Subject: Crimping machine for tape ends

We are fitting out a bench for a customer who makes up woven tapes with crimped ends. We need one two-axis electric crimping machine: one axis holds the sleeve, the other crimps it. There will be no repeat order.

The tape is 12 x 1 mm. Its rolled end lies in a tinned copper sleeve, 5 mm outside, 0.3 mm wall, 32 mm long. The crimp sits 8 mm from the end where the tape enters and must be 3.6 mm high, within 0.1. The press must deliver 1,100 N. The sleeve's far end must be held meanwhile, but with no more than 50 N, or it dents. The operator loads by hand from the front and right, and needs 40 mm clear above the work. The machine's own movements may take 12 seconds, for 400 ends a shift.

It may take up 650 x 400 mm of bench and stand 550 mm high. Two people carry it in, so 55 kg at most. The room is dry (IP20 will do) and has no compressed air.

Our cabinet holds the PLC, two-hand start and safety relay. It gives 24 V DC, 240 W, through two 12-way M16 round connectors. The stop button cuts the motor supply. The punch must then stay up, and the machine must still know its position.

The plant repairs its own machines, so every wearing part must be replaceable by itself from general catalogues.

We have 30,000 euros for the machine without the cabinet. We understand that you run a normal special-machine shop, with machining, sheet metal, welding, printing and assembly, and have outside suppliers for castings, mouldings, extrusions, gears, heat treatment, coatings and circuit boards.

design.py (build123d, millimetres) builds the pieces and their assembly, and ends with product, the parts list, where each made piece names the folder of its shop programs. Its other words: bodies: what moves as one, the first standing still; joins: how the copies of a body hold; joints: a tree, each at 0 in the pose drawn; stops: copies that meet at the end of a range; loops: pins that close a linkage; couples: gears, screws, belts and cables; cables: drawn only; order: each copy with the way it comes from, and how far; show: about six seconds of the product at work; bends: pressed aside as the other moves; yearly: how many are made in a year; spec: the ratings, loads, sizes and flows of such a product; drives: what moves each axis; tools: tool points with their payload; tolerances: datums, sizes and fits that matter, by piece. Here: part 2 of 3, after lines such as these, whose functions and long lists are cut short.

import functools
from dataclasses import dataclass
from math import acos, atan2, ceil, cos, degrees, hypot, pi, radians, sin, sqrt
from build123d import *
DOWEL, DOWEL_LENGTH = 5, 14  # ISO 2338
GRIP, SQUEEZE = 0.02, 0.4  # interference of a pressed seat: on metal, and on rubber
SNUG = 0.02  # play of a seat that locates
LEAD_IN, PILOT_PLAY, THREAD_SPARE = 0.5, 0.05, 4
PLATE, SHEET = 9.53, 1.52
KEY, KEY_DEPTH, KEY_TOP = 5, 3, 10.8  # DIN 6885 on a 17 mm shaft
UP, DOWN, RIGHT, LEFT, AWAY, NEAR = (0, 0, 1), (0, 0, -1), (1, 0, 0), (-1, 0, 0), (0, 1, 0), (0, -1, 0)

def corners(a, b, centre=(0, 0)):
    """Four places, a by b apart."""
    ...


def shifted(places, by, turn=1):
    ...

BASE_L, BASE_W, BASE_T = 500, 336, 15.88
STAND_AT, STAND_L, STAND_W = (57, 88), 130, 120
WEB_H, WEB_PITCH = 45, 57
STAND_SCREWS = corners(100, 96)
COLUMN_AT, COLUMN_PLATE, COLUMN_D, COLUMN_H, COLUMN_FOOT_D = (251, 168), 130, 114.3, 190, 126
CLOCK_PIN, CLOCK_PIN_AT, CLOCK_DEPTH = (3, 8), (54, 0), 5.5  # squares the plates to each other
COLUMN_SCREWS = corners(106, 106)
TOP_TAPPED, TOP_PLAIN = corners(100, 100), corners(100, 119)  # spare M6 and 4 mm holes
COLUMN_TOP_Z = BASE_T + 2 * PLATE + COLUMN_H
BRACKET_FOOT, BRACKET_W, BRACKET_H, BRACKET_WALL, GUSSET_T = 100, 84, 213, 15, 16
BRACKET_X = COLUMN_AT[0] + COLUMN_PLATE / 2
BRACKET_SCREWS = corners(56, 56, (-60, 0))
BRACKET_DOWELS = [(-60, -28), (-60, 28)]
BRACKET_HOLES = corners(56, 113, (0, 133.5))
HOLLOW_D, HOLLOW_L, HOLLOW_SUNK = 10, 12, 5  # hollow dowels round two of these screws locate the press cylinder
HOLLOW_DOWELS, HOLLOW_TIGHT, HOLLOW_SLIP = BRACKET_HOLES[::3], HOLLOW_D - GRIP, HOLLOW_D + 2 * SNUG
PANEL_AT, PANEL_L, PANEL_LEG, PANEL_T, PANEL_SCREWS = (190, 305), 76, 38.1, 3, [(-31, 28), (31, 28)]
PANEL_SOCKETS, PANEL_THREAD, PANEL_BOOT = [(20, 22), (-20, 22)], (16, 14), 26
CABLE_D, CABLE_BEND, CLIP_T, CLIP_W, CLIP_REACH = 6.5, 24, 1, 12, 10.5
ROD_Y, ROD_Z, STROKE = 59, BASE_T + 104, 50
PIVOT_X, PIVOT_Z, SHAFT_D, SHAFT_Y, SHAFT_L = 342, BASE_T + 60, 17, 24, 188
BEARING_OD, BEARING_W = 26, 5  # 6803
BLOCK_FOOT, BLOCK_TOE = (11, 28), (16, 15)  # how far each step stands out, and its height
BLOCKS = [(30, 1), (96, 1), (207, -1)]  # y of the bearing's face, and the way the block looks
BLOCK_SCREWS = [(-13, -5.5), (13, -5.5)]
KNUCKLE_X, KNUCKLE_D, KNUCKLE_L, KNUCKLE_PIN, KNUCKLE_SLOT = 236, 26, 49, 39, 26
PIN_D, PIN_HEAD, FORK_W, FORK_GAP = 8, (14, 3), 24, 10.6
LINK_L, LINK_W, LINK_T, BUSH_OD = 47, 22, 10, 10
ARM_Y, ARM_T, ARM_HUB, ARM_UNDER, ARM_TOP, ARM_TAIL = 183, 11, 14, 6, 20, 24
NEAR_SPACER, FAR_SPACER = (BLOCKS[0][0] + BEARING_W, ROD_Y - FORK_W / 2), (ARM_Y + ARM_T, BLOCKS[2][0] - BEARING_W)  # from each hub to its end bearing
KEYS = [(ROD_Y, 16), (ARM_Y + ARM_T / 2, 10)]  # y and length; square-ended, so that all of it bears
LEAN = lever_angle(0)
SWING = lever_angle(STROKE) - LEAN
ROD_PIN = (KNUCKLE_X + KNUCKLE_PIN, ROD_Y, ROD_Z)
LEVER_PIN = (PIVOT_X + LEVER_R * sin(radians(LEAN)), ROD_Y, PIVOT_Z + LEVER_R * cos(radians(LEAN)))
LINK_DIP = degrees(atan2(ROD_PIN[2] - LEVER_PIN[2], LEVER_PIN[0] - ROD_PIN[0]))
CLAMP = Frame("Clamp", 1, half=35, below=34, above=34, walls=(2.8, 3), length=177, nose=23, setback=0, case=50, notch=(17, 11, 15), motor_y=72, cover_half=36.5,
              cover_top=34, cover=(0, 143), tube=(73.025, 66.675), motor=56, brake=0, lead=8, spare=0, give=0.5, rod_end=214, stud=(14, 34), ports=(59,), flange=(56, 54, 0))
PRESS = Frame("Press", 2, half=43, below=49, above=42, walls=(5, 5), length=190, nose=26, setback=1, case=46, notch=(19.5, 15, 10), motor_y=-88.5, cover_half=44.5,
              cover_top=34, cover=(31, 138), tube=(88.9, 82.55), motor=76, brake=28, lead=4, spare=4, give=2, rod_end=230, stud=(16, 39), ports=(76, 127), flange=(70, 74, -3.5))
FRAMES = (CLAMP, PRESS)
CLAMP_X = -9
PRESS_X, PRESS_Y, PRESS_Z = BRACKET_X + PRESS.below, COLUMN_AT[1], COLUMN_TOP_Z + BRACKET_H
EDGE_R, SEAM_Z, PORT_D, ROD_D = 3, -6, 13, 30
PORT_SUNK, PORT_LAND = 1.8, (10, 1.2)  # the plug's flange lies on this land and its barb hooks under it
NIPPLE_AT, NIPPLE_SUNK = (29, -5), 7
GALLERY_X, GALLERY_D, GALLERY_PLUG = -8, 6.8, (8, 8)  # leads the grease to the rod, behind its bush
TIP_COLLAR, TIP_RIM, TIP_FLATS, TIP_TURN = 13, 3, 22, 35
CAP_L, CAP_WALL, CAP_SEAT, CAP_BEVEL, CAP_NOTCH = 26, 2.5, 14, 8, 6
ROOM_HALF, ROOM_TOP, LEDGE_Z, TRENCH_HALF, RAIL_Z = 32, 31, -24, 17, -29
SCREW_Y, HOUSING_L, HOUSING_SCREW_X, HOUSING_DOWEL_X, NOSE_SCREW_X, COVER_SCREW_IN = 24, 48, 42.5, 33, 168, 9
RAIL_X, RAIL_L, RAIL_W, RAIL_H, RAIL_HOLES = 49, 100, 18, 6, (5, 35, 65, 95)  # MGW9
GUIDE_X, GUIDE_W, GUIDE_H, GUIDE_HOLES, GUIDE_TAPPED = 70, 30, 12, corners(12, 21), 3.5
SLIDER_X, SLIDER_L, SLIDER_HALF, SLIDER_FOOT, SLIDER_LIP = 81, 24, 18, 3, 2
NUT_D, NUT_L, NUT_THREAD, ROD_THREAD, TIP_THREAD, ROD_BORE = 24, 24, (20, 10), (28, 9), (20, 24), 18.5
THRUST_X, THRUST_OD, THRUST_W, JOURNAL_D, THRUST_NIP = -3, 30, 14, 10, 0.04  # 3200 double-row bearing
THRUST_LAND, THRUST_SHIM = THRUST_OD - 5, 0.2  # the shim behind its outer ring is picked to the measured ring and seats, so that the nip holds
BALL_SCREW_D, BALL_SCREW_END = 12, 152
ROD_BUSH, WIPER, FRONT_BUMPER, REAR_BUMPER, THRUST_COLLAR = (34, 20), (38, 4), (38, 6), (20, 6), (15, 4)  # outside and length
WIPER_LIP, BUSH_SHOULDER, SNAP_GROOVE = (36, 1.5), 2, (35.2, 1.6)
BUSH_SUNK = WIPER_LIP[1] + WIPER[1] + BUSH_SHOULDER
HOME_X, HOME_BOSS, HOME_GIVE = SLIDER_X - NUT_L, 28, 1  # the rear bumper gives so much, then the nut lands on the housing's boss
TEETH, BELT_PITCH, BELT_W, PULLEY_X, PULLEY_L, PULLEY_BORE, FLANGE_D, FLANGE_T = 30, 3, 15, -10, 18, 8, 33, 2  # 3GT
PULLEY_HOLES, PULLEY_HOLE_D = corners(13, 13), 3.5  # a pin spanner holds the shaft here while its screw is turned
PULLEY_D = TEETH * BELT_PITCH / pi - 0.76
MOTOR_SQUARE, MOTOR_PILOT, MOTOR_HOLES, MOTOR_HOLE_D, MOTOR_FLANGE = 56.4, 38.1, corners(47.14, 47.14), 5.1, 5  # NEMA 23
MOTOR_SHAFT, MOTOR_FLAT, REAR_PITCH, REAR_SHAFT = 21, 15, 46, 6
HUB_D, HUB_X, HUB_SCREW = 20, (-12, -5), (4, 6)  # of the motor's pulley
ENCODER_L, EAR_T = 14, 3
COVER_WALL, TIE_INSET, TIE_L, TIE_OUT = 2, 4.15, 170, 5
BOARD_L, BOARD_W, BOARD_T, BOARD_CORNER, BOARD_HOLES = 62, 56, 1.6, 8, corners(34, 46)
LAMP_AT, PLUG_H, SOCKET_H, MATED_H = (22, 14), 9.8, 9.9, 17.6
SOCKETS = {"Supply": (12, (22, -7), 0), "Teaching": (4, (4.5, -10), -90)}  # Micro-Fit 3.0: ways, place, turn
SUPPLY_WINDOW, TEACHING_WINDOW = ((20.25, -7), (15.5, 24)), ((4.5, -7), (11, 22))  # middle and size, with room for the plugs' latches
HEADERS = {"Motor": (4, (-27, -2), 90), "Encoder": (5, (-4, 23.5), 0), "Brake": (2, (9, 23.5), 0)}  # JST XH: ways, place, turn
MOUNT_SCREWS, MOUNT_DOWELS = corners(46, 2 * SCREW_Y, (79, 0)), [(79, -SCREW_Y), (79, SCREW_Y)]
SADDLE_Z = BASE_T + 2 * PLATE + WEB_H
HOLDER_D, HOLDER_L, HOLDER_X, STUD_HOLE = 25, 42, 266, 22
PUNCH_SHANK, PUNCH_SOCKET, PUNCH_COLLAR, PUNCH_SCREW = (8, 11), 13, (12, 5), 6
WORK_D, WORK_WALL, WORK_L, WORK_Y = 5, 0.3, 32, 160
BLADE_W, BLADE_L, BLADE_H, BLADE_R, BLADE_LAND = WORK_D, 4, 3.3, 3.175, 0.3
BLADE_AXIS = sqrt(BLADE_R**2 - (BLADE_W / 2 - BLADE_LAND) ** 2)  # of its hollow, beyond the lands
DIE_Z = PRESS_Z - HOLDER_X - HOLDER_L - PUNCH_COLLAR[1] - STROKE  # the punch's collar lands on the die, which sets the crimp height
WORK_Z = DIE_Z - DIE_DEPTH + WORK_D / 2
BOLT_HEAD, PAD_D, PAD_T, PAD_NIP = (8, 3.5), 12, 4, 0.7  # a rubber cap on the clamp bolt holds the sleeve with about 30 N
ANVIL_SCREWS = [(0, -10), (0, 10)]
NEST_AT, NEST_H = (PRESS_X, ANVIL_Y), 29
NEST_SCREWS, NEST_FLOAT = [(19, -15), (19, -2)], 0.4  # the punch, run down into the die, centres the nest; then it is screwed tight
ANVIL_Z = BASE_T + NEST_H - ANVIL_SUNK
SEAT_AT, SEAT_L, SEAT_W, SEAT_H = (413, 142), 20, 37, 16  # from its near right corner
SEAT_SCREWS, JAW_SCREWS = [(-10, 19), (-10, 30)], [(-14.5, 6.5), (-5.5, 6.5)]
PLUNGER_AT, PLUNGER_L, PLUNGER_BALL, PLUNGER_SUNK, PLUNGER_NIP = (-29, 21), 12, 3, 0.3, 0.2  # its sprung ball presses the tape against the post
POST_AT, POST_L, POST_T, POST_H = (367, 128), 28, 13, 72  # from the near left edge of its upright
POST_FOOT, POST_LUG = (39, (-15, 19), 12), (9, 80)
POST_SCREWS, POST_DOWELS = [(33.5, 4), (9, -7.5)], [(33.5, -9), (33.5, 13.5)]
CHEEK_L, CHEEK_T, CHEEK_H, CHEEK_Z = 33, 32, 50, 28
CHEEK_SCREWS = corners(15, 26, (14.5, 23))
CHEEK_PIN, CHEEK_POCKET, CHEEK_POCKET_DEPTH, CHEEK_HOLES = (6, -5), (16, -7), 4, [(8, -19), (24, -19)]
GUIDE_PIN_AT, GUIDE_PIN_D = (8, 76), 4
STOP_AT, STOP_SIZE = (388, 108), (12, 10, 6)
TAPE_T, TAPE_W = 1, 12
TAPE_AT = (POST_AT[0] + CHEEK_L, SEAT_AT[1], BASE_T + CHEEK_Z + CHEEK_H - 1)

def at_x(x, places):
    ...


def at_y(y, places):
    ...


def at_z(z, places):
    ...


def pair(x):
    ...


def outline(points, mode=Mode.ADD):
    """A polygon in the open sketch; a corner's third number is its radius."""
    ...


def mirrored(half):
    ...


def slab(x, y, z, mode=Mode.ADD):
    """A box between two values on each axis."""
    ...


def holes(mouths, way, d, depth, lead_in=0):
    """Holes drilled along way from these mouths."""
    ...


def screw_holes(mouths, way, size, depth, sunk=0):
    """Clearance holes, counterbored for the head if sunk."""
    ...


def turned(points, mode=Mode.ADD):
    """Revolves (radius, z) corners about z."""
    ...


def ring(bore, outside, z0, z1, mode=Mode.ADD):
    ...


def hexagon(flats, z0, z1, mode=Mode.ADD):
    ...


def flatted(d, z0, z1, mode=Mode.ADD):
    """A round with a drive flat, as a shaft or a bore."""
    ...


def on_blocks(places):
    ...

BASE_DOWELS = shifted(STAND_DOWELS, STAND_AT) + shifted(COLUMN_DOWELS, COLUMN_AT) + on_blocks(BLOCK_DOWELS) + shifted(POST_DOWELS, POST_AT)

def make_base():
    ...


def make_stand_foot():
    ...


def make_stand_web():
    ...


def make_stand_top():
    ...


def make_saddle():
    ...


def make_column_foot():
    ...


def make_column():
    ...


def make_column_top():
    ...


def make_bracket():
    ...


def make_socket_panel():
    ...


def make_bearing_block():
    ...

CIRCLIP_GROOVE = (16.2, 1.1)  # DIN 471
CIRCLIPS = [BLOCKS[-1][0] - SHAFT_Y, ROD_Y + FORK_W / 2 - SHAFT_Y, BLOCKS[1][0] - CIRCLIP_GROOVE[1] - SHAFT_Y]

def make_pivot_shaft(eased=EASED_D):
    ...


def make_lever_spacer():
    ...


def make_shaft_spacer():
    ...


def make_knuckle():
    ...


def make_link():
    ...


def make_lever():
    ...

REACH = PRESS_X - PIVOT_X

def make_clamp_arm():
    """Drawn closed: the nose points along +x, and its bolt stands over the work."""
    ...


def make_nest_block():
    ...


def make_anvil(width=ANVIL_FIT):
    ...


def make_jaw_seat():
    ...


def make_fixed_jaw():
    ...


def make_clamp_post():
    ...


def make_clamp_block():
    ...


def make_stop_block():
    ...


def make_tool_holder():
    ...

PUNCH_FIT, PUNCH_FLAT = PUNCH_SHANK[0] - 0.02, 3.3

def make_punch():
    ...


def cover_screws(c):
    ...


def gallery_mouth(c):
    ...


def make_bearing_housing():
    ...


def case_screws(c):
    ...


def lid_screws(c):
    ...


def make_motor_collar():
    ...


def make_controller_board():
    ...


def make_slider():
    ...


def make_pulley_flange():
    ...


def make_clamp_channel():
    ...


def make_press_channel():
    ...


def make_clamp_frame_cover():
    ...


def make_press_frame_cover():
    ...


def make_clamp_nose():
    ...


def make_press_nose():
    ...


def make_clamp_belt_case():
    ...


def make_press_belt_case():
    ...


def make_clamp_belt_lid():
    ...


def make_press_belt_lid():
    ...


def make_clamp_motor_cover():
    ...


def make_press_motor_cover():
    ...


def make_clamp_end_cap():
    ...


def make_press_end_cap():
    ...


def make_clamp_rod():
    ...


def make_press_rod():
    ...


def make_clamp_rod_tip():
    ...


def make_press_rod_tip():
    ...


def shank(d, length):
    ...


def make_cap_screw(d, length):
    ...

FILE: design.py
@functools.cache
def make_button_screw(d, length):
    r, high = 0.95 * d, 0.55 * d
    with BuildPart() as screw:
        turned([*shank(d, length), (r, 0), (r, 0.1 * d), (0.7 * r, 0.8 * high, d / 2), (0.4 * d, high), (0, high)])
        hexagon({3: 2, 4: 2.5}[d], 0.4 * high, high, Mode.SUBTRACT)
    return screw.part


@functools.cache
def make_board_screw():
    with BuildPart() as screw:
        turned([(0, -9.5), (0.3, -9.5), (1.45, -7.2), (1.45, 0), (2.75, 0), (2.75, 1.4), (1.8, 2.4), (0, 2.4)])
        slab((-1.4, 1.4), (-0.3, 0.3), (1.1, 2.4), Mode.SUBTRACT)
        slab((-0.3, 0.3), (-1.4, 1.4), (1.1, 2.4), Mode.SUBTRACT)
    return screw.part


@functools.cache
def make_set_screw(d=5, length=8):
    with BuildPart() as screw:
        turned([*shank(d, length), (0, 0)])
        hexagon(d / 2, -3, 0, Mode.SUBTRACT)
    return screw.part


def make_clamp_bolt():
    with BuildPart() as bolt:
        turned([*shank(5, 25), (0, 0)])
        hexagon(BOLT_HEAD[0], 0, BOLT_HEAD[1])
    return bolt.part


def make_clamp_pad():
    flats, high = BOLT_HEAD
    with BuildPart() as pad:
        turned([(0, 0), (PAD_D / 2, 0), (PAD_D / 2, high + PAD_T, 1), (0, high + PAD_T)])
        hexagon(flats - SQUEEZE, 0, high, Mode.SUBTRACT)
    return pad.part


def make_plunger():
    with BuildPart() as plunger:
        ring(0, 5, -PLUNGER_L, 0)
        hexagon(2.5, -PLUNGER_L, 2 - PLUNGER_L, Mode.SUBTRACT)
        holes([(0, 0, 0)], DOWN, PLUNGER_BALL, PLUNGER_BALL - PLUNGER_SUNK - PLUNGER_NIP)
    return plunger.part


def make_plunger_ball():
    with BuildPart() as ball:
        with Locations((0, 0, PLUNGER_SUNK + PLUNGER_NIP - PLUNGER_BALL / 2)):
            Sphere(PLUNGER_BALL / 2)
    return ball.part


@functools.cache
def make_tie_rod():
    with BuildPart() as tie:
        turned([*shank(4, TIE_L), (0, 0)])
    return tie.part


@functools.cache
def make_nut(d, flats, high):
    with BuildPart() as nut:
        turned([(d / 2, 0), (flats / 2, 0), (0.6 * flats, 0.08 * flats), (0.6 * flats, high - 0.08 * flats), (flats / 2, high), (d / 2, high)])
        hexagon(flats, 0, high, Mode.INTERSECT)
    return nut.part


@functools.cache
def make_dowel(d=DOWEL, length=DOWEL_LENGTH):
    with BuildPart() as pin:
        ring(0, d, 0, length)
        chamfer(pin.edges().filter_by(GeomType.CIRCLE), d / 10)
    return pin.part


@functools.cache
def make_ring(bore, outside, length):
    """A washer, bush, bumper or bearing ring."""
    with BuildPart() as part:
        ring(bore, outside, 0, length)
    return part.part


@functools.cache
def make_bush(bore, outside, length):
    """A bush or hollow dowel, with a lead-in at each end."""
    r = outside / 2
    with BuildPart() as bush:
        turned([(bore / 2, 0), (r - 0.3, 0), (r, 1), (r, length - 1), (r - 0.3, length), (bore / 2, length)])
    return bush.part


@functools.cache
def make_clip(groove, outside, thick, mouth):
    with BuildPart() as clip:
        ring(groove, outside, 0, thick)
        slab((0, outside), (-mouth / 2, mouth / 2), (0, thick), Mode.SUBTRACT)
    return clip.part


def make_key(length):
    with BuildPart() as key:
        slab((-KEY / 2, KEY / 2), (-length / 2, length / 2), (0, KEY))
    return key.part


PIN_FIT, PIN_L, PIN_GROOVE = PIN_D - 0.03, FORK_W + 4, (6, FORK_W + 1, 0.75)  # DIN 6799: diameter, place, width


@functools.cache
def make_hinge_pin():
    r, (head, high), (groove, place, width) = PIN_FIT / 2, PIN_HEAD, PIN_GROOVE
    with BuildPart() as pin:
        turned([(0, -high), (head / 2 - LEAD_IN, -high), (head / 2, LEAD_IN - high), (head / 2, 0), (r, 0), (r, PIN_L - LEAD_IN), (r - LEAD_IN, PIN_L), (0, PIN_L)])
        ring(groove, PIN_D, place, place + width, Mode.SUBTRACT)
    return pin.part


@functools.cache
def make_wiper():
    r, d, length = (ROD_D - SQUEEZE) / 2, WIPER[0] + SQUEEZE, WIPER[1]
    with BuildPart() as wiper:
        turned([(r + 1, 0), (d / 2, 0), (d / 2, length), (r + 2.5, length), (r + 0.6, length + 3), (r, length + 3), (r, length + 2), (r + 1, length - 1)])
    return wiper.part


@functools.cache
def make_grease_nipple():
    with BuildPart() as nipple:
        turned([*shank(5, 5), (1.8, 3), (1.8, 5), (2.8, 6), (2.8, 7), (1.5, 8.5), (0, 8.5)])
        hexagon(7, 0, 3)
        ring(0, 1.5, -5, 8.5, Mode.SUBTRACT)
    return nipple.part


@functools.cache
def make_port_plug():
    flange, neck, under = PORT_D / 2 - 0.2, PORT_LAND[0] / 2, -PORT_SUNK - PORT_LAND[1]
    with BuildPart() as plug:
        turned([(0, under - 1.5), (neck - 0.5, under - 1.5), (neck + 0.6, under), (neck, under), (neck, -PORT_SUNK), (flange, -PORT_SUNK), (flange, -LEAD_IN), (0, -LEAD_IN)])
        ring(0, PORT_LAND[0] - 3, under - 1.5, -PORT_SUNK, Mode.SUBTRACT)
        turned([(0, -LEAD_IN), (1.2, -LEAD_IN), (2, 1.5, 0.4), (0, 1.5)])  # pull nub
    return plug.part


@functools.cache
def make_guide_rail():
    with BuildPart() as rail:
        slab((0, RAIL_L), (-RAIL_W / 2, RAIL_W / 2), (0, RAIL_H))
        holes(at_x(0, [(-RAIL_W / 2, 4), (RAIL_W / 2, 4)]), RIGHT, 2, RAIL_L)  # ball tracks
        holes([(x, 0, RAIL_H) for x in RAIL_HOLES], DOWN, 3.5, RAIL_H)
        holes([(x, 0, RAIL_H) for x in RAIL_HOLES], DOWN, 6, 4.5)
    return rail.part


@functools.cache
def make_guide_block():
    gap = 0.04
    with BuildPart() as block:
        with BuildSketch(Plane.YZ):
            outline(mirrored([(RAIL_W / 2 + gap, RAIL_H + gap), (RAIL_W / 2 + gap, 2.9), (GUIDE_W / 2, 2.9), (GUIDE_W / 2, GUIDE_H)]))
            with Locations((-RAIL_W / 2, 4), (RAIL_W / 2, 4)):
                Circle(1 - gap)
        extrude(amount=19.6, both=True)
        holes(at_z(GUIDE_H, GUIDE_HOLES), DOWN, 3, GUIDE_TAPPED)  # for 3 mm of screw
    return block.part


@functools.cache
def make_ball_screw():
    shoulder, end = THRUST_X + THRUST_W + THRUST_COLLAR[1], PULLEY_X - PULLEY_L + 0.5
    with BuildPart() as screw:  # the thread's ground end face bears on a square-edged collar, and that on the bearing
        ring(0, BALL_SCREW_D, shoulder, BALL_SCREW_END)
        ring(0, JOURNAL_D, PULLEY_X, shoulder)
        flatted(PULLEY_BORE, end, PULLEY_X)
        holes([(0, 0, end)], UP, 4, 11)
    return screw.part


@functools.cache
def make_ball_nut():
    with BuildPart() as nut:
        ring(BALL_SCREW_D + 0.08, NUT_D, -NUT_L, 0)
        ring(BALL_SCREW_D + 0.08, NUT_THREAD[0], 0, NUT_THREAD[1])
        for way in (-1, 1):  # spanner flats
            slab((-NUT_D, NUT_D), (way * 11, way * NUT_D), (-18, -8), Mode.SUBTRACT)
    return nut.part


def pulley_section():
    with BuildSketch() as section:
        Circle(PULLEY_D / 2)
        with PolarLocations(PULLEY_D / 2 - 0.25, TEETH):
            Circle(0.9, mode=Mode.SUBTRACT)
    return section.sketch


HUB_SCREW_X = sum(HUB_X) / 2


@functools.cache
def make_motor_pulley():
    end = PULLEY_X - PULLEY_L
    with BuildPart() as pulley:  # without flanges it passes the motor's pilot hole; the other pulley guides the belt
        extrude(Pos(0, 0, end) * pulley_section(), HUB_X[0] - end)
        ring(0, HUB_D, *HUB_X)
        ring(0, PULLEY_BORE + SNUG, end, 0, Mode.SUBTRACT)
        holes([(0, 0, HUB_SCREW_X)], AWAY, HUB_SCREW[0], HUB_D / 2)
    return pulley.part


@functools.cache
def make_pulley():
    with BuildPart() as pulley:
        extrude(pulley_section(), -PULLEY_L)
        ring(0, FLANGE_D, -FLANGE_T, 0)
        flatted(PULLEY_BORE, -PULLEY_L, 0, Mode.SUBTRACT)
        holes(at_z(0, PULLEY_HOLES), DOWN, PULLEY_HOLE_D, PULLEY_L)
    return pulley.part


def make_belt(c):
    with BuildPart() as belt:
        with BuildSketch():
            SlotCenterToCenter(abs(c.motor_y), PULLEY_D + 2.6, rotation=90)
            SlotCenterToCenter(abs(c.motor_y), PULLEY_D, rotation=90, mode=Mode.SUBTRACT)
        extrude(amount=-BELT_W)
    return belt.part


REAR_HOLES, BRAKE_HOLES = [(0, -REAR_PITCH / 2), (0, REAR_PITCH / 2)], [(-REAR_PITCH / 2, 0), (REAR_PITCH / 2, 0)]


def make_stator(c):
    with BuildPart() as stator:
        with BuildSketch() as section:
            Rectangle(MOTOR_SQUARE, MOTOR_SQUARE)
            chamfer(section.vertices(), 4)
        extrude(amount=c.motor)
        with BuildSketch(Plane.XY.offset(MOTOR_FLANGE)):  # the corners are open behind the flange
            with Locations(*corners(MOTOR_SQUARE, MOTOR_SQUARE)):
                RectangleRounded(19, 19, 4.5)
        extrude(amount=c.motor, mode=Mode.SUBTRACT)
        ring(0, MOTOR_PILOT, -1.6, 0)
        ring(0, 35, 10, c.motor - 10, Mode.SUBTRACT)
        ring(0, PULLEY_BORE + 0.06, -1.6, 10, Mode.SUBTRACT)
        ring(0, REAR_SHAFT + 0.06, 10, c.motor, Mode.SUBTRACT)
        holes(at_z(0, MOTOR_HOLES), UP, MOTOR_HOLE_D, MOTOR_FLANGE)
        holes(at_z(c.motor, BRAKE_HOLES if c.brake else REAR_HOLES), DOWN, 3, 7)
    return stator.part


def make_rotor(c):
    with BuildPart() as rotor:
        ring(0, 34.6, 10.1, c.motor - 10.1)
        ring(0, PULLEY_BORE, -MOTOR_SHAFT, 11)
        slab((-PULLEY_BORE, PULLEY_BORE), (PULLEY_BORE / 2 - 0.5, PULLEY_BORE), (-MOTOR_SHAFT, MOTOR_FLAT - MOTOR_SHAFT), Mode.SUBTRACT)
        ring(0, REAR_SHAFT, 11, c.motor + 1)
        flatted(REAR_SHAFT, c.motor, c.motor + c.brake + ENCODER_L - 4)
    return rotor.part


def make_brake():
    with BuildPart() as brake:
        ring(REAR_SHAFT + 2, 54, 0, PRESS.brake)
        ring(0, 37, 3, 8, Mode.SUBTRACT)
        screw_holes(at_z(PRESS.brake, BRAKE_HOLES), DOWN, 3, PRESS.brake, sunk=PRESS.brake - 20)
        holes(at_z(PRESS.brake, REAR_HOLES), DOWN, 3, 7)
    return brake.part


def make_brake_disc():
    with BuildPart() as disc:
        ring(0, 36, 3.1, 7.9)
        flatted(REAR_SHAFT, 0, 8, Mode.SUBTRACT)
    return disc.part


@functools.cache
def make_encoder():
    with BuildPart() as encoder:
        with BuildSketch():
            SlotCenterToCenter(REAR_PITCH, 8, rotation=90)
        extrude(amount=EAR_T)
        ring(0, 36, 0, ENCODER_L)
        ring(0, 27, 2, ENCODER_L - 3, Mode.SUBTRACT)
        ring(0, REAR_SHAFT + 2, 0, 2, Mode.SUBTRACT)
        screw_holes(at_z(0, REAR_HOLES), UP, 3, EAR_T)
    return encoder.part


@functools.cache
def make_encoder_disc():
    with BuildPart() as disc:
        ring(0, 11, 2.5, 9)
        ring(0, 25, 5, 6)
        flatted(REAR_SHAFT, 0, 9, Mode.SUBTRACT)
    return disc.part


@functools.cache
def make_header(ways):
    half = 1.25 * ways + 1.2
    with BuildPart() as header:
        slab((-half, half), (-2.9, 2.9), (-7, 0))
        slab((0.8 - half, half - 0.8), (-2.1, 2.1), (-7, -2), Mode.SUBTRACT)
        slab((-0.7, 0.7), (2, 2.9), (-7, -3), Mode.SUBTRACT)  # keyway
    return header.part


@functools.cache
def make_plug(ways):
    half = 1.25 * ways + 0.4
    with BuildPart() as plug:
        slab((-half, half), (-2.1, 2.1), (-PLUG_H, -2))
        slab((-0.6, 0.6), (2, 2.8), (-PLUG_H, -3.2))  # key
    return plug.part


@functools.cache
def make_socket(ways):
    half = 0.75 * ways + 1.8
    with BuildPart() as socket:  # Micro-Fit 3.0, two rows
        slab((-3.7, 3.7), (-half, half), (0, SOCKET_H))
        slab((-5.1, -3.7), (-0.7, 0.7), (6, 8))  # catch
        with Locations((0, 0, 7)), GridLocations(3, 3, 2, ways // 2):
            Box(2.5, 2.5, 8, mode=Mode.SUBTRACT)
    return socket.part


@functools.cache
def make_supply_plug():
    ways = SOCKETS["Supply"][0]
    half = 0.75 * ways + 0.4
    with BuildPart() as plug:
        slab((-3.7, 3.7), (-half, half), (SOCKET_H, MATED_H))
        with Locations((0, 0, 7)), GridLocations(3, 3, 2, ways // 2):
            Box(2.4, 2.4, 7)
        with BuildSketch(Plane.XZ):  # latch
            outline([(-3.7, 11), (-3.7, 12), (-5.6, 12), (-5.6, 17), (-6.8, 17), (-6.4, 4.4), (-5.3, 4.4), (-4.6, 5.9), (-5.3, 5.9), (-5.3, 11)])
        extrude(amount=1.7, both=True)
    return plug.part


@functools.cache
def make_teaching_cover():
    x, y = (side / 2 for side in TEACHING_WINDOW[1])
    with BuildPart() as cover:
        slab((-x - 1, x + 1), (-y - 1, y + 1), (0, 1))
        slab((-x - SQUEEZE / 2, x + SQUEEZE / 2), (-y - SQUEEZE / 2, y + SQUEEZE / 2), (-1.8, 0))
    return cover.part


@functools.cache
def make_panel_socket():
    d, length = PANEL_THREAD
    with BuildPart() as socket:
        turned([(0, -PANEL_BOOT), (5, -PANEL_BOOT), (6, -length), (d / 2, -length), (d / 2, 0), (10, 0), (10, 3), (9, 3), (9, 10), (7, 10), (7, 4), (0, 4)])
    return socket.part


CABLE_Z = CLIP_T + CABLE_D / 2


@functools.cache
def make_cable_clip():
    with BuildPart() as clip:  # its screw stands at the origin, and the cable runs along y; both leaves are one solid
        with BuildSketch(Plane.XZ):
            with Locations((-CLIP_REACH, CABLE_Z)):
                Circle(CABLE_Z)
            outline([(-CLIP_REACH, 0), (CLIP_W / 2, 0), (CLIP_W / 2, 2 * CLIP_T), (-CLIP_REACH, 2 * CLIP_T)])
            with Locations((-CLIP_REACH, CABLE_Z)):
                Circle(CABLE_D / 2, mode=Mode.SUBTRACT)
        extrude(amount=CLIP_W / 2, both=True)
        screw_holes([(0, 0, 0)], UP, 6, 2 * CLIP_T)
    return clip.part


@functools.cache
def make_light_pipe():
    with BuildPart() as pipe:
        slab((-3.8, 3.8), (-3.8, 3.8), (-CAP_WALL - 0.2, -0.3))
        slab((-4.6, 4.6), (-4.6, 4.6), (-CAP_WALL - 1.2, -CAP_WALL - 0.2))  # the flange is caught behind the cap's wall
        ring(0, 5.4, CAP_SEAT - CAP_L, -CAP_WALL)  # the stem stands on the board, over the lamp
        ring(0, 3.6, CAP_SEAT - CAP_L, CAP_SEAT - CAP_L + 1.5, Mode.SUBTRACT)
    return pipe.part


def crimped(d, start, end):
    """A round on the sleeve's axis, from y to y about the punch, as the shut die leaves it."""
    sunk = (WORK_D - d) / 2
    lands = DIE_Z - BLADE_H - WORK_Z - sunk
    with BuildPart(mode=Mode.PRIVATE) as part:
        with BuildSketch(Plane.XZ.offset(-end)):
            Circle(d / 2)
        extrude(amount=end - start)
        with BuildSketch(Plane.XZ):
            with Locations((0, lands)):
                Rectangle(2 * BLADE_R, WORK_D, align=(Align.CENTER, Align.MIN))
            with Locations((0, lands - BLADE_AXIS)):
                Circle(BLADE_R, mode=Mode.SUBTRACT)
        extrude(amount=BLADE_L / 2 + 0.1 + sunk, both=True, mode=Mode.SUBTRACT)
    return part.part


SLEEVE_SPAN, ROLL_D = (WORK_Y - PRESS_Y, WORK_Y + WORK_L - PRESS_Y), WORK_D - 2 * WORK_WALL


def make_sleeve():
    with BuildPart() as sleeve:
        add(crimped(WORK_D, *SLEEVE_SPAN))
        add(crimped(ROLL_D, *SLEEVE_SPAN), mode=Mode.SUBTRACT)
    return sleeve.part


def make_tape():
    """It hangs down the clamp block and runs on between post and fixed jaw; its rolled end lies in the sleeve."""
    x, y, z = (a - b for a, b in zip((PRESS_X, PRESS_Y, WORK_Z), TAPE_AT))
    with BuildPart() as tape:
        with BuildSketch(Plane.YZ):
            outline([(0, 0), (-26, -1, 6), (-38, -30, 20), (-30, -52, 2), (-19, -56, 2), (-17, -40, 20), (-13, -TAPE_W, 6), (0, -TAPE_W)])
        extrude(amount=TAPE_T)
        with BuildSketch(Plane.XZ):
            outline([(TAPE_T, 0), (-10, 0), (x, z + ROLL_D / 4), (x, z - ROLL_D / 4), (0, -TAPE_W), (TAPE_T, -TAPE_W)])
        extrude(amount=TAPE_T)
        add(Pos(x, y, z) * crimped(ROLL_D, -y - TAPE_T, SLEEVE_SPAN[1] - 2))
    return tape.part


# ---------------------------------------------------------------- places
def facing(point, way):
    """A place whose +z looks that way: where a screw's head or a turned piece's end points."""
    turn = {UP: (0, 0, 0), DOWN: (180, 0, 0), RIGHT: (0, 90, 0), LEFT: (0, -90, 0), AWAY: (-90, 0, 0), NEAR: (90, 0, 0)}
    return Location(point, turn[way])


ORIGIN = {CLAMP: Location((CLAMP_X, ROD_Y, ROD_Z)), PRESS: Location((PRESS_X, PRESS_Y, PRESS_Z), (0, 90, 0))}


def within(c, point=(0, 0, 0), way=UP):
    return ORIGIN[c] * facing(point, way)


def on_rod(c, x):
    return within(c, (x, 0, 0), RIGHT)


def on_motor(c, x):
    return within(c, (x, c.motor_y, 0), RIGHT)


def on_board(c):
    return ORIGIN[c] * Plane((c.cover[1] + CAP_SEAT - BOARD_T, c.motor_y, c.cover_mid), x_dir=(0, c.side, 0), z_dir=RIGHT).location


def on_header(c, name):
    _, place, turn = HEADERS[name]
    return on_board(c) * Location((*place, 0), (0, 0, turn))


def on_socket(c, name):
    _, place, turn = SOCKETS[name]
    return on_board(c) * Location((*place, BOARD_T), (0, 0, turn))


def on_cap(c, place):
    return on_board(c) * Pos(*place, BOARD_T + CAP_L - CAP_SEAT)


def on_shaft(y, turn=-SWING):
    return Location((PIVOT_X, y, PIVOT_Z), (0, turn, 0))


STAND = Pos(*STAND_AT, BASE_T)
COLUMN = Pos(*COLUMN_AT, BASE_T)
BRACKET = Pos(BRACKET_X, PRESS_Y, COLUMN_TOP_Z)
NEST = Pos(*NEST_AT, BASE_T)
SEAT = Pos(*SEAT_AT, BASE_T + NEST_H)
PLUNGER = SEAT * Pos(0, 0, SEAT_H) * facing(*at_y(PLUNGER_SUNK, [PLUNGER_AT]), NEAR)
POST = Pos(*POST_AT, BASE_T)
CHEEK = POST * Pos(0, 0, CHEEK_Z)
LINK = Location(ROD_PIN, (0, LINK_DIP, 0)) * Rot(90, 0, 0)
LEVER = on_shaft(ROD_Y, LEAN)
ARM = on_shaft(ARM_Y + ARM_T / 2)
PINS = [facing((x, y - FORK_W / 2, z), AWAY) for x, y, z in (ROD_PIN, LEVER_PIN)]
BEARINGS = [facing((PIVOT_X, y, PIVOT_Z), (0, way, 0)) for y, way in BLOCKS]
PUNCH = on_rod(PRESS, HOLDER_X + HOLDER_L)
PULLEYS = [on_rod(c, PULLEY_X) for c in FRAMES]
CLAMP_BOLT = ARM * facing((REACH, 0, WORK_Z + WORK_D / 2 - PAD_NIP + PAD_T + BOLT_HEAD[1] - PIVOT_Z), DOWN)
PANEL = Location((*PANEL_AT, BASE_T), (0, 0, 180))
INLETS = [PANEL * facing(p, NEAR) for p in at_y(0, PANEL_SOCKETS)]
CLIPS = [Location((*p, COLUMN_TOP_Z), (0, 0, turn)) for p, turn in zip(shifted([TOP_TAPPED[2], TOP_TAPPED[1]], COLUMN_AT), (90, 0))]

if __name__ == "__main__":
    assembly = Compound(children=[
        Location() * make_base(),  # Base-1
        *[Pos(*p, BASE_T - DOWEL_LENGTH / 2) * make_dowel() for p in BASE_DOWELS],  # Base dowel
        STAND * make_stand_foot(),  # Stand foot-1
        *[STAND * facing((0, (way * WEB_PITCH + PLATE) / 2, PLATE + WEB_H / 2), NEAR) * make_stand_web() for way in (-1, 1)],  # Stand web
        STAND * Pos(0, 0, PLATE + WEB_H) * make_stand_top(),  # Stand top-1
        *[STAND * Pos(*p, PLATE) * make_cap_screw(8, 20) for p in STAND_SCREWS],  # Stand screw
        Pos(CLAMP_X, ROD_Y, SADDLE_Z) * make_saddle(),  # Saddle-1
        *[within(CLAMP, (*p, LEDGE_Z - 24)) * make_dowel(DOWEL, 20) for p in MOUNT_DOWELS],  # Saddle dowel
        *[within(CLAMP, (*p, LEDGE_Z)) * make_cap_screw(5, 25) for p in MOUNT_SCREWS],  # Clamp mounting screw
        COLUMN * make_column_foot(),  # Column foot-1
        COLUMN * Pos(0, 0, PLATE) * make_column(),  # Column-1
        COLUMN * Pos(0, 0, PLATE + COLUMN_H) * make_column_top(),  # Column top-1
        *[COLUMN * Pos(*CLOCK_PIN_AT, PLATE + z - CLOCK_PIN[1] / 2) * make_dowel(*CLOCK_PIN) for z in (0, COLUMN_H)],  # Clocking pin
        *[COLUMN * Pos(*p, PLATE) * make_cap_screw(8, 20) for p in COLUMN_SCREWS],  # Column screw
        BRACKET * make_bracket(),  # Bracket-1
        *[BRACKET * Pos(*p, -DOWEL_LENGTH / 2) * make_dowel() for p in BRACKET_DOWELS],  # Bracket dowel
        *[BRACKET * Pos(*p, BRACKET_WALL) * make_cap_screw(8, 25) for p in BRACKET_SCREWS],  # Bracket screw
        *[BRACKET * facing(p, LEFT) * make_cap_screw(8, 30) for p in at_x(-BRACKET_WALL, BRACKET_HOLES)],  # Press mounting screw
        *[BRACKET * facing(p, LEFT) * make_bush(8.4, HOLLOW_D, HOLLOW_L) for p in at_x(HOLLOW_SUNK, HOLLOW_DOWELS)],  # Hollow dowel
        PANEL * make_socket_panel(),  # Socket panel-1
        *[PANEL * Pos(*p, PANEL_T) * make_cap_screw(6, 12) for p in PANEL_SCREWS],  # Panel screw
        *[place * make_panel_socket() for place in INLETS],  # Panel socket
        *[place * Pos(0, 0, -PANEL_T - 8) * make_nut(PANEL_THREAD[0], 24, 8) for place in INLETS],  # Panel nut
        *[place * make_cable_clip() for place in CLIPS],  # Cable clip
        *[place * Pos(0, 0, 2 * CLIP_T) * make_cap_screw(6, 10) for place in CLIPS],  # Clip screw

        *[Location((PIVOT_X, y, BASE_T), (0, 0, 90 - 90 * way)) * make_bearing_block() for y, way in BLOCKS],  # Bearing block
        *[Pos(*p, BASE_T + BLOCK_FOOT[1]) * make_cap_screw(5, 40) for p in on_blocks(BLOCK_SCREWS)],  # Block screw
        *[place * make_ring(20, BEARING_OD, BEARING_W) for place in BEARINGS],  # Pivot bearing outer
        *[place * make_ring(SHAFT_D, 19.9, BEARING_W) for place in BEARINGS],  # Pivot bearing inner
        on_shaft(SHAFT_Y) * Rot(-90, 0, 0) * make_pivot_shaft(),  # Pivot shaft-1
        on_shaft(KEYS[0][0]) * Pos(0, 0, SHAFT_D / 2 - KEY_DEPTH) * make_key(KEYS[0][1]),  # Lever key-1
        on_shaft(KEYS[1][0]) * Pos(0, 0, SHAFT_D / 2 - KEY_DEPTH) * make_key(KEYS[1][1]),  # Arm key-1
        on_shaft(NEAR_SPACER[0]) * Rot(-90, 0, 0) * make_lever_spacer(),  # Lever spacer-1
        on_shaft(FAR_SPACER[0]) * Rot(-90, 0, 0) * make_shaft_spacer(),  # Shaft spacer-1
        *[on_shaft(SHAFT_Y + z) * Rot(-90, 0, 0) * make_clip(CIRCLIP_GROOVE[0], 19.8, 1, 2) for z in CIRCLIPS],  # Circlip
        LEVER * make_lever(),  # Lever-1
        LEVER * facing((0, 0, -SHAFT_D / 2 - 8), DOWN) * make_set_screw(),  # Set screw-1
        ARM * make_clamp_arm(),  # Clamp arm-1
        ARM * Pos(0, 0, SHAFT_D / 2 - KEY_DEPTH + KEY + 8) * make_set_screw(),  # Set screw-2
        CLAMP_BOLT * make_clamp_bolt(),  # Clamp bolt-1
        CLAMP_BOLT * make_clamp_pad(),  # Clamp pad-1
        ARM * Pos(REACH, 0, ARM_TOP) * make_nut(5, 8, 4.7),  # Clamp bolt nut-1
        LINK * make_link(),  # Link-1
        *[LINK * Pos(x, 0, -LINK_T / 2) * make_ring(PIN_D + 0.02, BUSH_OD, LINK_T) for x in (0, LINK_L)],  # Link bush
        *[place * make_hinge_pin() for place in PINS],  # Hinge pin
        *[place * Pos(0, 0, PIN_GROOVE[1]) * Rot(0, 0, 90) * make_clip(PIN_GROOVE[0], 12, 0.7, 5.2) for place in PINS],  # Pin clip
        on_rod(CLAMP, KNUCKLE_X - CLAMP_X) * make_knuckle(),  # Knuckle-1
        on_rod(CLAMP, KNUCKLE_X - CLAMP_X - 12.8) * make_nut(14, 21, 12.8),  # Knuckle nut-1

        NEST * make_nest_block(),  # Nest block-1
        *[NEST * Pos(*p, NEST_H - 9) * make_cap_screw(6, 30) for p in NEST_SCREWS],  # Nest screw
        Pos(*NEST_AT, ANVIL_Z) * make_anvil(),  # Anvil-1
        *[NEST * facing((*p, 10), DOWN) * make_cap_screw(5, 25) for p in ANVIL_SCREWS],  # Anvil screw
        SEAT * make_jaw_seat(),  # Jaw seat-1
        *[SEAT * Pos(*p, SEAT_H) * make_cap_screw(5, 25) for p in SEAT_SCREWS],  # Seat screw
        SEAT * Pos(0, 0, SEAT_H) * make_fixed_jaw(),  # Fixed jaw-1
        *[SEAT * facing((*p, 7), DOWN) * make_cap_screw(4, 16) for p in JAW_SCREWS],  # Jaw screw
        PLUNGER * make_plunger(),  # Tape plunger-1
        PLUNGER * make_plunger_ball(),  # Plunger ball-1

        POST * make_clamp_post(),  # Clamp post-1
        *[POST * Pos(*p, POST_FOOT[2]) * make_cap_screw(5, 25) for p in POST_SCREWS],  # Post screw
        POST * facing((POST_LUG[0], *GUIDE_PIN_AT), LEFT) * make_dowel(GUIDE_PIN_D, 24),  # Guide pin-1
        CHEEK * make_clamp_block(),  # Clamp block-1
        *[CHEEK * facing(p, NEAR) * make_ring(6.4, 12, 1.6) for p in at_y(-CHEEK_T, CHEEK_SCREWS)],  # Clamp block washer
        *[CHEEK * facing(p, NEAR) * make_cap_screw(6, 45) for p in at_y(-CHEEK_T - 1.6, CHEEK_SCREWS)],  # Clamp block screw
        CHEEK * Pos(*CHEEK_PIN, CHEEK_H - 6) * make_dowel(DOWEL, 10),  # Locating pin-1
        Pos(*STOP_AT, BASE_T) * make_stop_block(),  # Stop block-1
        Pos(*STOP_AT, BASE_T + STOP_SIZE[2]) * make_button_screw(4, 16),  # Stop screw-1
        on_rod(PRESS, HOLDER_X) * make_tool_holder(),  # Tool holder-1
        on_rod(PRESS, HOLDER_X - 14.8) * make_nut(16, 24, 14.8),  # Holder nut-1
        PUNCH * make_punch(),  # Punch-1
        PUNCH * facing((-PUNCH_FLAT - 8, 0, -PUNCH_SCREW), LEFT) * make_set_screw(),  # Set screw-3
        Pos(PRESS_X, PRESS_Y, WORK_Z) * make_sleeve(),  # Sleeve-1
        Pos(*TAPE_AT) * make_tape(),  # Tape-1

        within(CLAMP) * make_clamp_channel(),  # Clamp channel-1
        within(CLAMP) * make_clamp_frame_cover(),  # Clamp frame cover-1
        within(CLAMP, (CLAMP.length, 0, 0)) * make_clamp_nose(),  # Clamp nose-1
        within(CLAMP) * make_clamp_belt_case(),  # Clamp belt case-1
        within(CLAMP, (-CLAMP.case, 0, 0)) * make_clamp_belt_lid(),  # Clamp belt lid-1
        within(CLAMP, (CLAMP.cover[0], CLAMP.motor_y, 0)) * make_clamp_motor_cover(),  # Clamp motor cover-1
        within(CLAMP, (CLAMP.cover[1], CLAMP.motor_y, 0)) * make_clamp_end_cap(),  # Clamp end cap-1
        on_rod(CLAMP, SLIDER_X + SLIDER_L) * make_clamp_rod(),  # Clamp rod-1
        on_rod(CLAMP, CLAMP.rod_end) * Rot(0, 0, -TIP_TURN) * make_clamp_rod_tip(),  # Clamp rod tip-1
        on_rod(CLAMP, 0) * make_ball_screw(),  # Clamp ball screw-1
        on_rod(CLAMP, SLIDER_X) * make_ball_nut(),  # Clamp ball nut-1
        on_motor(CLAMP, 0) * make_stator(CLAMP),  # Clamp stator-1
        on_motor(CLAMP, 0) * make_rotor(CLAMP),  # Clamp rotor-1
        within(CLAMP, (PULLEY_X - FLANGE_T - 0.5, CLAMP.motor_y / 2, 0), RIGHT) * make_belt(CLAMP),  # Clamp belt-1
        *[within(CLAMP, p) * make_button_screw(4, 10) for p in at_z(CLAMP.above, cover_screws(CLAMP))],  # Clamp cover screw
        *[within(CLAMP, p, LEFT) * make_cap_screw(4, 25) for p in at_x(-CLAMP.notch[2], case_screws(CLAMP))],  # Clamp case screw

        within(PRESS) * make_press_channel(),  # Press channel-1
        within(PRESS) * make_press_frame_cover(),  # Press frame cover-1
        within(PRESS, (PRESS.length, 0, 0)) * make_press_nose(),  # Press nose-1
        within(PRESS) * make_press_belt_case(),  # Press belt case-1
        within(PRESS, (-PRESS.case, 0, 0)) * make_press_belt_lid(),  # Press belt lid-1
        within(PRESS, (0, PRESS.motor_y, 0)) * make_motor_collar(),  # Motor collar-1
        within(PRESS, (PRESS.cover[0], PRESS.motor_y, 0)) * make_press_motor_cover(),  # Press motor cover-1
        within(PRESS, (PRESS.cover[1], PRESS.motor_y, 0)) * make_press_end_cap(),  # Press end cap-1
        on_rod(PRESS, SLIDER_X + SLIDER_L) * make_press_rod(),  # Press rod-1
        on_rod(PRESS, PRESS.rod_end) * make_press_rod_tip(),  # Press rod tip-1
        on_rod(PRESS, 0) * make_ball_screw(),  # Press ball screw-1
        on_rod(PRESS, SLIDER_X) * make_ball_nut(),  # Press ball nut-1
        on_motor(PRESS, 0) * make_stator(PRESS),  # Press stator-1
        on_motor(PRESS, 0) * make_rotor(PRESS),  # Press rotor-1
        within(PRESS, (PULLEY_X - FLANGE_T - 0.5, PRESS.motor_y / 2, 0), RIGHT) * make_belt(PRESS),  # Press belt-1
        *[within(PRESS, p) * make_button_screw(4, 20) for p in at_z(PRESS.above, cover_screws(PRESS))],  # Press cover screw
        *[within(PRESS, p, LEFT) * make_cap_screw(4, 20) for p in at_x(-PRESS.notch[2], case_screws(PRESS))],  # Press case screw
        on_motor(PRESS, PRESS.motor) * make_brake(),  # Brake-1
        on_motor(PRESS, PRESS.motor) * make_brake_disc(),  # Brake disc-1
        *[on_motor(PRESS, PRESS.motor) * Pos(*p, 20) * make_cap_screw(3, 25) for p in BRAKE_HOLES],  # Brake screw
        on_header(PRESS, "Brake") * make_plug(2),  # Brake plug-1

        *[within(c, (RAIL_X, 0, RAIL_Z)) * make_guide_rail() for c in FRAMES],  # Guide rail
        *[within(c, (RAIL_X + x, 0, RAIL_Z + 1.5)) * make_cap_screw(3, 6) for c in FRAMES for x in RAIL_HOLES],  # Rail screw
        *[within(c, (GUIDE_X, 0, RAIL_Z)) * make_guide_block() for c in FRAMES],  # Guide block
        *[within(c, (SLIDER_X, 0, 0)) * make_slider() for c in FRAMES],  # Slider
        *[within(c, (GUIDE_X + x, y, RAIL_Z + GUIDE_H + SLIDER_FOOT)) * make_cap_screw(3, 6) for c in FRAMES for x, y in GUIDE_HOLES],  # Slider screw
        *[within(c) * make_bearing_housing() for c in FRAMES],  # Bearing housing
        *[within(c, (*p, LEDGE_Z - DOWEL_LENGTH / 2)) * make_dowel() for c in FRAMES for p in pair(HOUSING_DOWEL_X)],  # Housing dowel
        *[within(c, (*p, LEDGE_Z - 4.5), DOWN) * make_cap_screw(5, 12) for c in FRAMES for p in pair(HOUSING_SCREW_X)],  # Housing screw
        *[within(c, (*p, LEDGE_Z - 4.5), DOWN) * make_cap_screw(5, 12) for c in FRAMES for p in pair(NOSE_SCREW_X)],  # Nose screw
        *[on_rod(c, THRUST_X + THRUST_W) * make_ring(THRUST_LAND, THRUST_OD - 0.2, THRUST_SHIM) for c in FRAMES],  # Thrust shim
        *[on_rod(c, THRUST_X) * make_ring(19.1, THRUST_OD, THRUST_W) for c in FRAMES],  # Thrust bearing outer
        *[on_rod(c, THRUST_X) * make_ring(JOURNAL_D, 19, THRUST_W) for c in FRAMES],  # Thrust bearing inner
        *[on_rod(c, THRUST_X + THRUST_W) * make_ring(JOURNAL_D + SNUG, *THRUST_COLLAR) for c in FRAMES],  # Thrust collar
        *[on_rod(c, THRUST_X - 5) * make_nut(10, 16, 5) for c in FRAMES],  # Bearing nut
        *[on_rod(c, HOME_X - REAR_BUMPER[1]) * make_ring(15, REAR_BUMPER[0] + SQUEEZE, REAR_BUMPER[1]) for c in FRAMES],  # Rear bumper
        *[on_rod(c, c.bumper_x) * make_ring(ROD_D + 2, FRONT_BUMPER[0] + SQUEEZE, FRONT_BUMPER[1]) for c in FRAMES],  # Front bumper
        *[on_rod(c, c.length + c.front - BUSH_SUNK - ROD_BUSH[1]) * make_bush(ROD_D + 0.1, ROD_BUSH[0] + 2 * GRIP, ROD_BUSH[1]) for c in FRAMES],  # Rod bush
        *[on_rod(c, c.length + c.front - BUSH_SUNK - ROD_BUSH[1] - 1.5) * make_clip(SNAP_GROOVE[0] - 4, SNAP_GROOVE[0], 1.5, 6) for c in FRAMES],  # Bush snap ring
        *[on_rod(c, c.length + c.front - WIPER_LIP[1] - WIPER[1]) * make_wiper() for c in FRAMES],  # Wiper
        *[within(c, (c.length + c.nose - NIPPLE_SUNK, -c.side * NIPPLE_AT[0], NIPPLE_AT[1]), RIGHT) * make_grease_nipple() for c in FRAMES],  # Grease nipple
        *[within(c, (c.length, 0, 0)) * facing(gallery_mouth(c), (0, c.side, 0)) * make_set_screw(*GALLERY_PLUG) for c in FRAMES],  # Gallery plug
        *[within(c, (x, 0, c.above)) * make_port_plug() for c in FRAMES for x in c.ports],  # Port plug
        *[on_motor(c, MOTOR_FLANGE) * Pos(*p) * make_cap_screw(4, 12) for c in FRAMES for p in MOTOR_HOLES],  # Motor screw
        *[on_motor(c, 0) * make_motor_pulley() for c in FRAMES],  # Motor pulley
        *[on_motor(c, HUB_SCREW_X) * facing((0, PULLEY_BORE / 2 - 0.5 + HUB_SCREW[1], 0), AWAY) * make_set_screw(*HUB_SCREW) for c in FRAMES],  # Hub screw
        *[place * make_pulley() for place in PULLEYS],  # Pulley
        *[place * facing((0, 0, -PULLEY_L), DOWN) * make_pulley_flange() for place in PULLEYS],  # Pulley flange
        *[place * facing((0, 0, -PULLEY_L - FLANGE_T), DOWN) * make_cap_screw(4, 10) for place in PULLEYS],  # Pulley screw
        *[within(c, p, LEFT) * make_button_screw(3, 8) for c in FRAMES for p in at_x(-c.case - SHEET, lid_screws(c))],  # Lid screw
        *[on_motor(c, c.motor + c.brake) * make_encoder() for c in FRAMES],  # Encoder
        *[on_motor(c, c.motor + c.brake) * make_encoder_disc() for c in FRAMES],  # Encoder disc
        *[on_motor(c, c.motor + c.brake) * Pos(*p, EAR_T) * make_cap_screw(3, 8) for c in FRAMES for p in REAR_HOLES],  # Encoder screw
        *[on_board(c) * make_controller_board() for c in FRAMES],  # Controller board
        *[on_board(c) * facing((*p, 0), DOWN) * make_board_screw() for c in FRAMES for p in BOARD_HOLES],  # Board screw
        *[on_socket(c, "Supply") * make_socket(SOCKETS["Supply"][0]) for c in FRAMES],  # Supply socket
        *[on_socket(c, "Supply") * make_supply_plug() for c in FRAMES],  # Supply plug
        *[on_socket(c, "Teaching") * make_socket(SOCKETS["Teaching"][0]) for c in FRAMES],  # Teaching socket
        *[on_cap(c, TEACHING_WINDOW[0]) * make_teaching_cover() for c in FRAMES],  # Teaching cover
        *[on_cap(c, LAMP_AT) * make_light_pipe() for c in FRAMES],  # Light pipe
        *[on_header(c, "Motor") * make_header(4) for c in FRAMES],  # Motor header
        *[on_header(c, "Motor") * make_plug(4) for c in FRAMES],  # Motor plug
        *[on_header(c, "Encoder") * make_header(5) for c in FRAMES],  # Encoder header
        *[on_header(c, "Encoder") * make_plug(5) for c in FRAMES],  # Encoder plug
        *[on_header(c, "Brake") * make_header(2) for c in FRAMES],  # Brake header
        *[within(c, (c.tie_end, c.motor_y + y, z), RIGHT) * make_tie_rod() for c in FRAMES for y, z in c.ties],  # Tie rod
        *[within(c, (c.cover[1] + CAP_SEAT, c.motor_y + y, z), RIGHT) * make_nut(4, 7, 3.2) for c in FRAMES for y, z in c.ties],  # Tie nut
    ])


# ---------------------------------------------------------------- product
BLACK, NICKEL, RED, ANODISED = "blackened steel", "nickel", "#c2405a paint", "#17181b anodised"
MILD, C45, ALLOY, PROFILE = "mild steel S235", "steel C45", "aluminium 6061-T6", "aluminium 6063-T6"
BALL_PLUNGER = "ball plunger M5 x 12, 8 to 14 N over 0.9 mm, with locking patch"
WORKPIECE = "woven tape with a tinned copper crimp sleeve 5 x 0.3 x 32"


def made(names, material, finish, **more):
    return {name: {"folder": name.lower().replace(" ", "_"), "material": material, "finish": finish, **more} for name in names}


def bought(names, article, finish, **more):
    return {name: {"bought": article, "finish": finish, **more} for name in names}


def thread(d, pitch, start, end, male=False):
    return {"male": male, "d": d, "pitch": pitch, "from": list(start), "to": list(end)}


def threads_z(d, pitch, z0, z1, places=((0, 0),), male=False):
    return [thread(d, pitch, (*p, z0), (*p, z1), male) for p in places]


def every(name, count):
    return [f"{name}-{k + 1}" for k in range(count)]


def shared(c, name, count=1):
    """One cylinder's copies of a piece that both have."""
    return every(name, c.number * count)[-count:]


def own(c, name, count=1):
    return every(f"{c.name} {name}", count)


def spot(place, point=(0, 0, 0)):
    return [round(v, 3) for v in (place * Pos(*point)).position]


def toward(place, way):
    return [round(v, 6) for v in (place * Pos(*way)).position - place.position]


def put(copies, way, travel):
    return {"put": copies, "from": list(way), "travel": travel}


SHAFT_END_THREAD = threads_z(4, 0.7, PULLEY_X - PULLEY_L + 0.5, PULLEY_X - PULLEY_L + 11.5)


def cylinder_pieces(c):
    n, rod_length = c.name, c.rod_end - SLIDER_X - SLIDER_L
    motor = f"stepper motor NEMA 23 x {c.motor}, 24 V 2.8 A {1.9 if c.brake else 1.2} N m, D shaft 8 x {MOTOR_SHAFT}, with rear shaft"
    ball_screw = f"rolled ball screw 12 x {c.lead} with nut, end machined for a 10 mm bearing"
    return {
        **made([f"{n} channel", f"{n} frame cover"], ALLOY, ANODISED),
        **made([f"{n} motor cover"], PROFILE, ANODISED),
        **made([f"{n} nose"], ALLOY, "aluminium"),
        **made([f"{n} belt case"], ALLOY, RED),
        **made([f"{n} belt lid"], "aluminium 5052-H32", "aluminium"),
        **made([f"{n} end cap"], "PA12", RED),
        **made([f"{n} rod"], ALLOY, "aluminium", threads=threads_z(ROD_THREAD[0], 1, -2, -ROD_THREAD[1], male=True)
               + threads_z(TIP_THREAD[0], 1.5, rod_length, rod_length - TIP_THREAD[1] - THREAD_SPARE)),
        **made([f"{n} rod tip"], "stainless steel 303", "stainless steel", threads=threads_z(TIP_THREAD[0], 1.5, -3, -TIP_THREAD[1], male=True)
               + threads_z(c.stud[0], 1.5, TIP_COLLAR + 3, TIP_COLLAR + c.stud[1], male=True)),
        **bought([f"{n} ball screw"], ball_screw, "steel", grams=140, threads=threads_z(JOURNAL_D, 1, THRUST_X, PULLEY_X, male=True) + SHAFT_END_THREAD),
        **bought([f"{n} ball nut"], ball_screw, "steel", grams=80, threads=threads_z(NUT_THREAD[0], 1, 0, NUT_THREAD[1], male=True)),
        **bought([f"{n} stator"], motor, "black paint", grams=720 if c.brake else 500,
                 threads=threads_z(3, 0.5, c.motor, c.motor - 7, BRAKE_HOLES if c.brake else REAR_HOLES)),
        **bought([f"{n} rotor"], motor, "steel", grams=330 if c.brake else 220),
        **bought([f"{n} belt"], f"timing belt 3GT-{2 * abs(c.motor_y) + TEETH * BELT_PITCH:g}-{BELT_W}", "black rubber", material="rubber CR", grams=9),
    }


def cylinder_bodies(c):
    n = c.name.lower()
    on_screw = [shared(c, name)[0] for name in ("Thrust collar", "Thrust bearing inner", "Bearing nut", "Pulley", "Pulley flange", "Pulley screw")]
    tool = ["Knuckle-1", "Knuckle nut-1", "Hinge pin-1", "Pin clip-1"] if c is CLAMP else ["Tool holder-1", "Holder nut-1", "Punch-1", "Set screw-3"]
    return {
        f"{n} rod": own(c, "rod") + own(c, "rod tip") + own(c, "ball nut") + shared(c, "Slider") + shared(c, "Guide block") + shared(c, "Slider screw", 4) + tool,
        f"{n} screw": own(c, "ball screw") + on_screw,
        f"{n} rotor": own(c, "rotor") + shared(c, "Encoder disc") + shared(c, "Motor pulley") + shared(c, "Hub screw") + (["Brake disc-1"] if c.brake else []),
    }


def port_plugs(c):
    return every("Port plug", 3)[c.number - 1:][:len(c.ports)]


def sockets(c):
    return [shared(c, f"{name} socket")[0] for name in SOCKETS]


def cylinder_joins(c):
    groups = [
        (shared(c, "Housing dowel", 2), own(c, "channel"), "press"),
        (shared(c, "Rear bumper"), shared(c, "Bearing housing"), "press"),
        (shared(c, "Front bumper") + shared(c, "Rod bush") + shared(c, "Wiper"), own(c, "nose"), "press"),
        (port_plugs(c), own(c, "frame cover"), "snap"),
        (shared(c, "Teaching cover"), own(c, "end cap"), "press"),
        (shared(c, "Supply plug"), shared(c, "Supply socket"), "snap"),
        (shared(c, "Encoder disc") + (["Brake disc-1"] if c.brake else []), own(c, "rotor"), "press"),
        (sockets(c) + [shared(c, f"{name} header")[0] for name in HEADERS], shared(c, "Controller board"), "solder"),
    ]
    return [[copy, host[0], how] for copies, host, how in groups for copy in copies]


def cylinder_joints(c):
    n, axis = c.name.lower(), toward(ORIGIN[c], RIGHT)
    return [
        {"name": n, "type": "slide", "on": "frame", "moves": f"{n} rod", "at": spot(on_rod(c, c.length)), "axis": axis, "range": [0, STROKE]},
        {"name": f"{n} screw", "type": "hinge", "on": "frame", "moves": f"{n} screw", "at": spot(on_rod(c, THRUST_X + THRUST_W / 2)), "axis": axis},
        {"name": f"{n} rotor", "type": "hinge", "on": "frame", "moves": f"{n} rotor", "at": spot(on_motor(c, c.motor / 2)), "axis": axis},
    ]


def cylinder_couples(c):
    n = c.name.lower()
    return [
        {"follows": f"{n} screw", "drive": n, "ratio": -360 / c.lead, "between": own(c, "ball screw") + own(c, "ball nut"), "unit": True},
        {"follows": f"{n} rotor", "drive": f"{n} screw", "between": shared(c, "Motor pulley") + shared(c, "Pulley"), "belt": own(c, "belt")[0]},
    ]


def lead(c, plug, d, start, turn):
    """From start (along, radius and angle about the motor) in one loose turn to its plug, so that the end cap can be drawn off and unplugged."""
    def place(along, r, angle):
        return within(c, (along, c.motor_y, 0)) * Rot(angle, 0, 0) * Pos(0, r, 0)

    y, z = shifted([HEADERS[plug][1]], (0, c.cover_mid), c.side)[0]
    end = (c.cover[1] + CAP_SEAT - BOARD_T - PLUG_H, hypot(y, z), degrees(atan2(z, y)))
    bend, sweep = 3.1 * d, (end[2] - start[2] - 240) % 360 + 240
    rise = end[0] - start[0] - 2 * bend
    coil = [(place(start[0] + bend + rise * share, turn, start[2] + sweep * share), (rise / turn / radians(sweep), 0, 1)) for share in (0.28, 0.5, 0.72)]
    way = [(place(*start), RIGHT), (place(*start) * Pos(bend, 0, bend), UP), *coil, (place(*end) * Pos(-bend, 0, -bend), UP), (place(*end), RIGHT)]
    return {"d": d, "finish": "black rubber", "through": [["frame", spot(at), toward(at, heading)] for at, heading in way]}


def cylinder_cables(c):
    rear, (wide, angle) = c.motor + c.brake, (29.3, 330) if c.brake else (26, 120)
    leads = [lead(c, "Motor", 3.5, (c.motor, wide, angle), wide), lead(c, "Encoder", 2.5, (rear + ENCODER_L, 15, 180 - 90 * c.side), 18)]
    return leads + ([lead(c, "Brake", 2, (rear, 23, 300), 24)] if c.brake else [])


def supply_leads():
    """From each cylinder's plug to its socket on the panel. The press's lead goes round the bracket in two clips, high above the linkage"""
    def step(point, *moves):
        return tuple(Vector(point) + sum((Vector(way) * length for way, length in moves), Vector()))

    def slant(angle):
        return -sin(radians(angle)), cos(radians(angle)), 0

    clamp, press = (spot(on_socket(c, "Supply"), (0, 0, MATED_H)) for c in FRAMES)
    inlets, clips = [spot(place, (0, 0, -PANEL_BOOT)) for place in INLETS], [spot(place, (-CLIP_REACH, 0, CABLE_Z)) for place in CLIPS]
    fall, r = step(clamp, (RIGHT, CABLE_BEND), (DOWN, CABLE_BEND)), CABLE_BEND
    low, high, corner = fall[2] - inlets[0][2], press[2] - clips[0][2], (clips[1][0], *clips[0][1:])
    ways = [
        [(clamp, RIGHT), (fall, DOWN), (step(fall, (DOWN, low), (slant(15), low)), slant(15)), (inlets[0], AWAY)],
        [(press, DOWN), (step(press, (DOWN, high), (slant(30), high)), slant(30)), (step(clips[0], (RIGHT, 16)), LEFT), (clips[0], LEFT),
         (step(corner, (RIGHT, r)), LEFT), (step(corner, (AWAY, r)), AWAY), (clips[1], AWAY), (step(clips[1], (AWAY, 12)), AWAY),
         (step(clips[1], (AWAY, 12 + r), (DOWN, r)), DOWN), (step(inlets[1], (NEAR, r), (UP, r)), DOWN), (inlets[1], AWAY)],
    ]
    return [{"d": CABLE_D, "finish": "black rubber", "through": [["frame", list(at), list(heading)] for at, heading in way]} for way in ways]
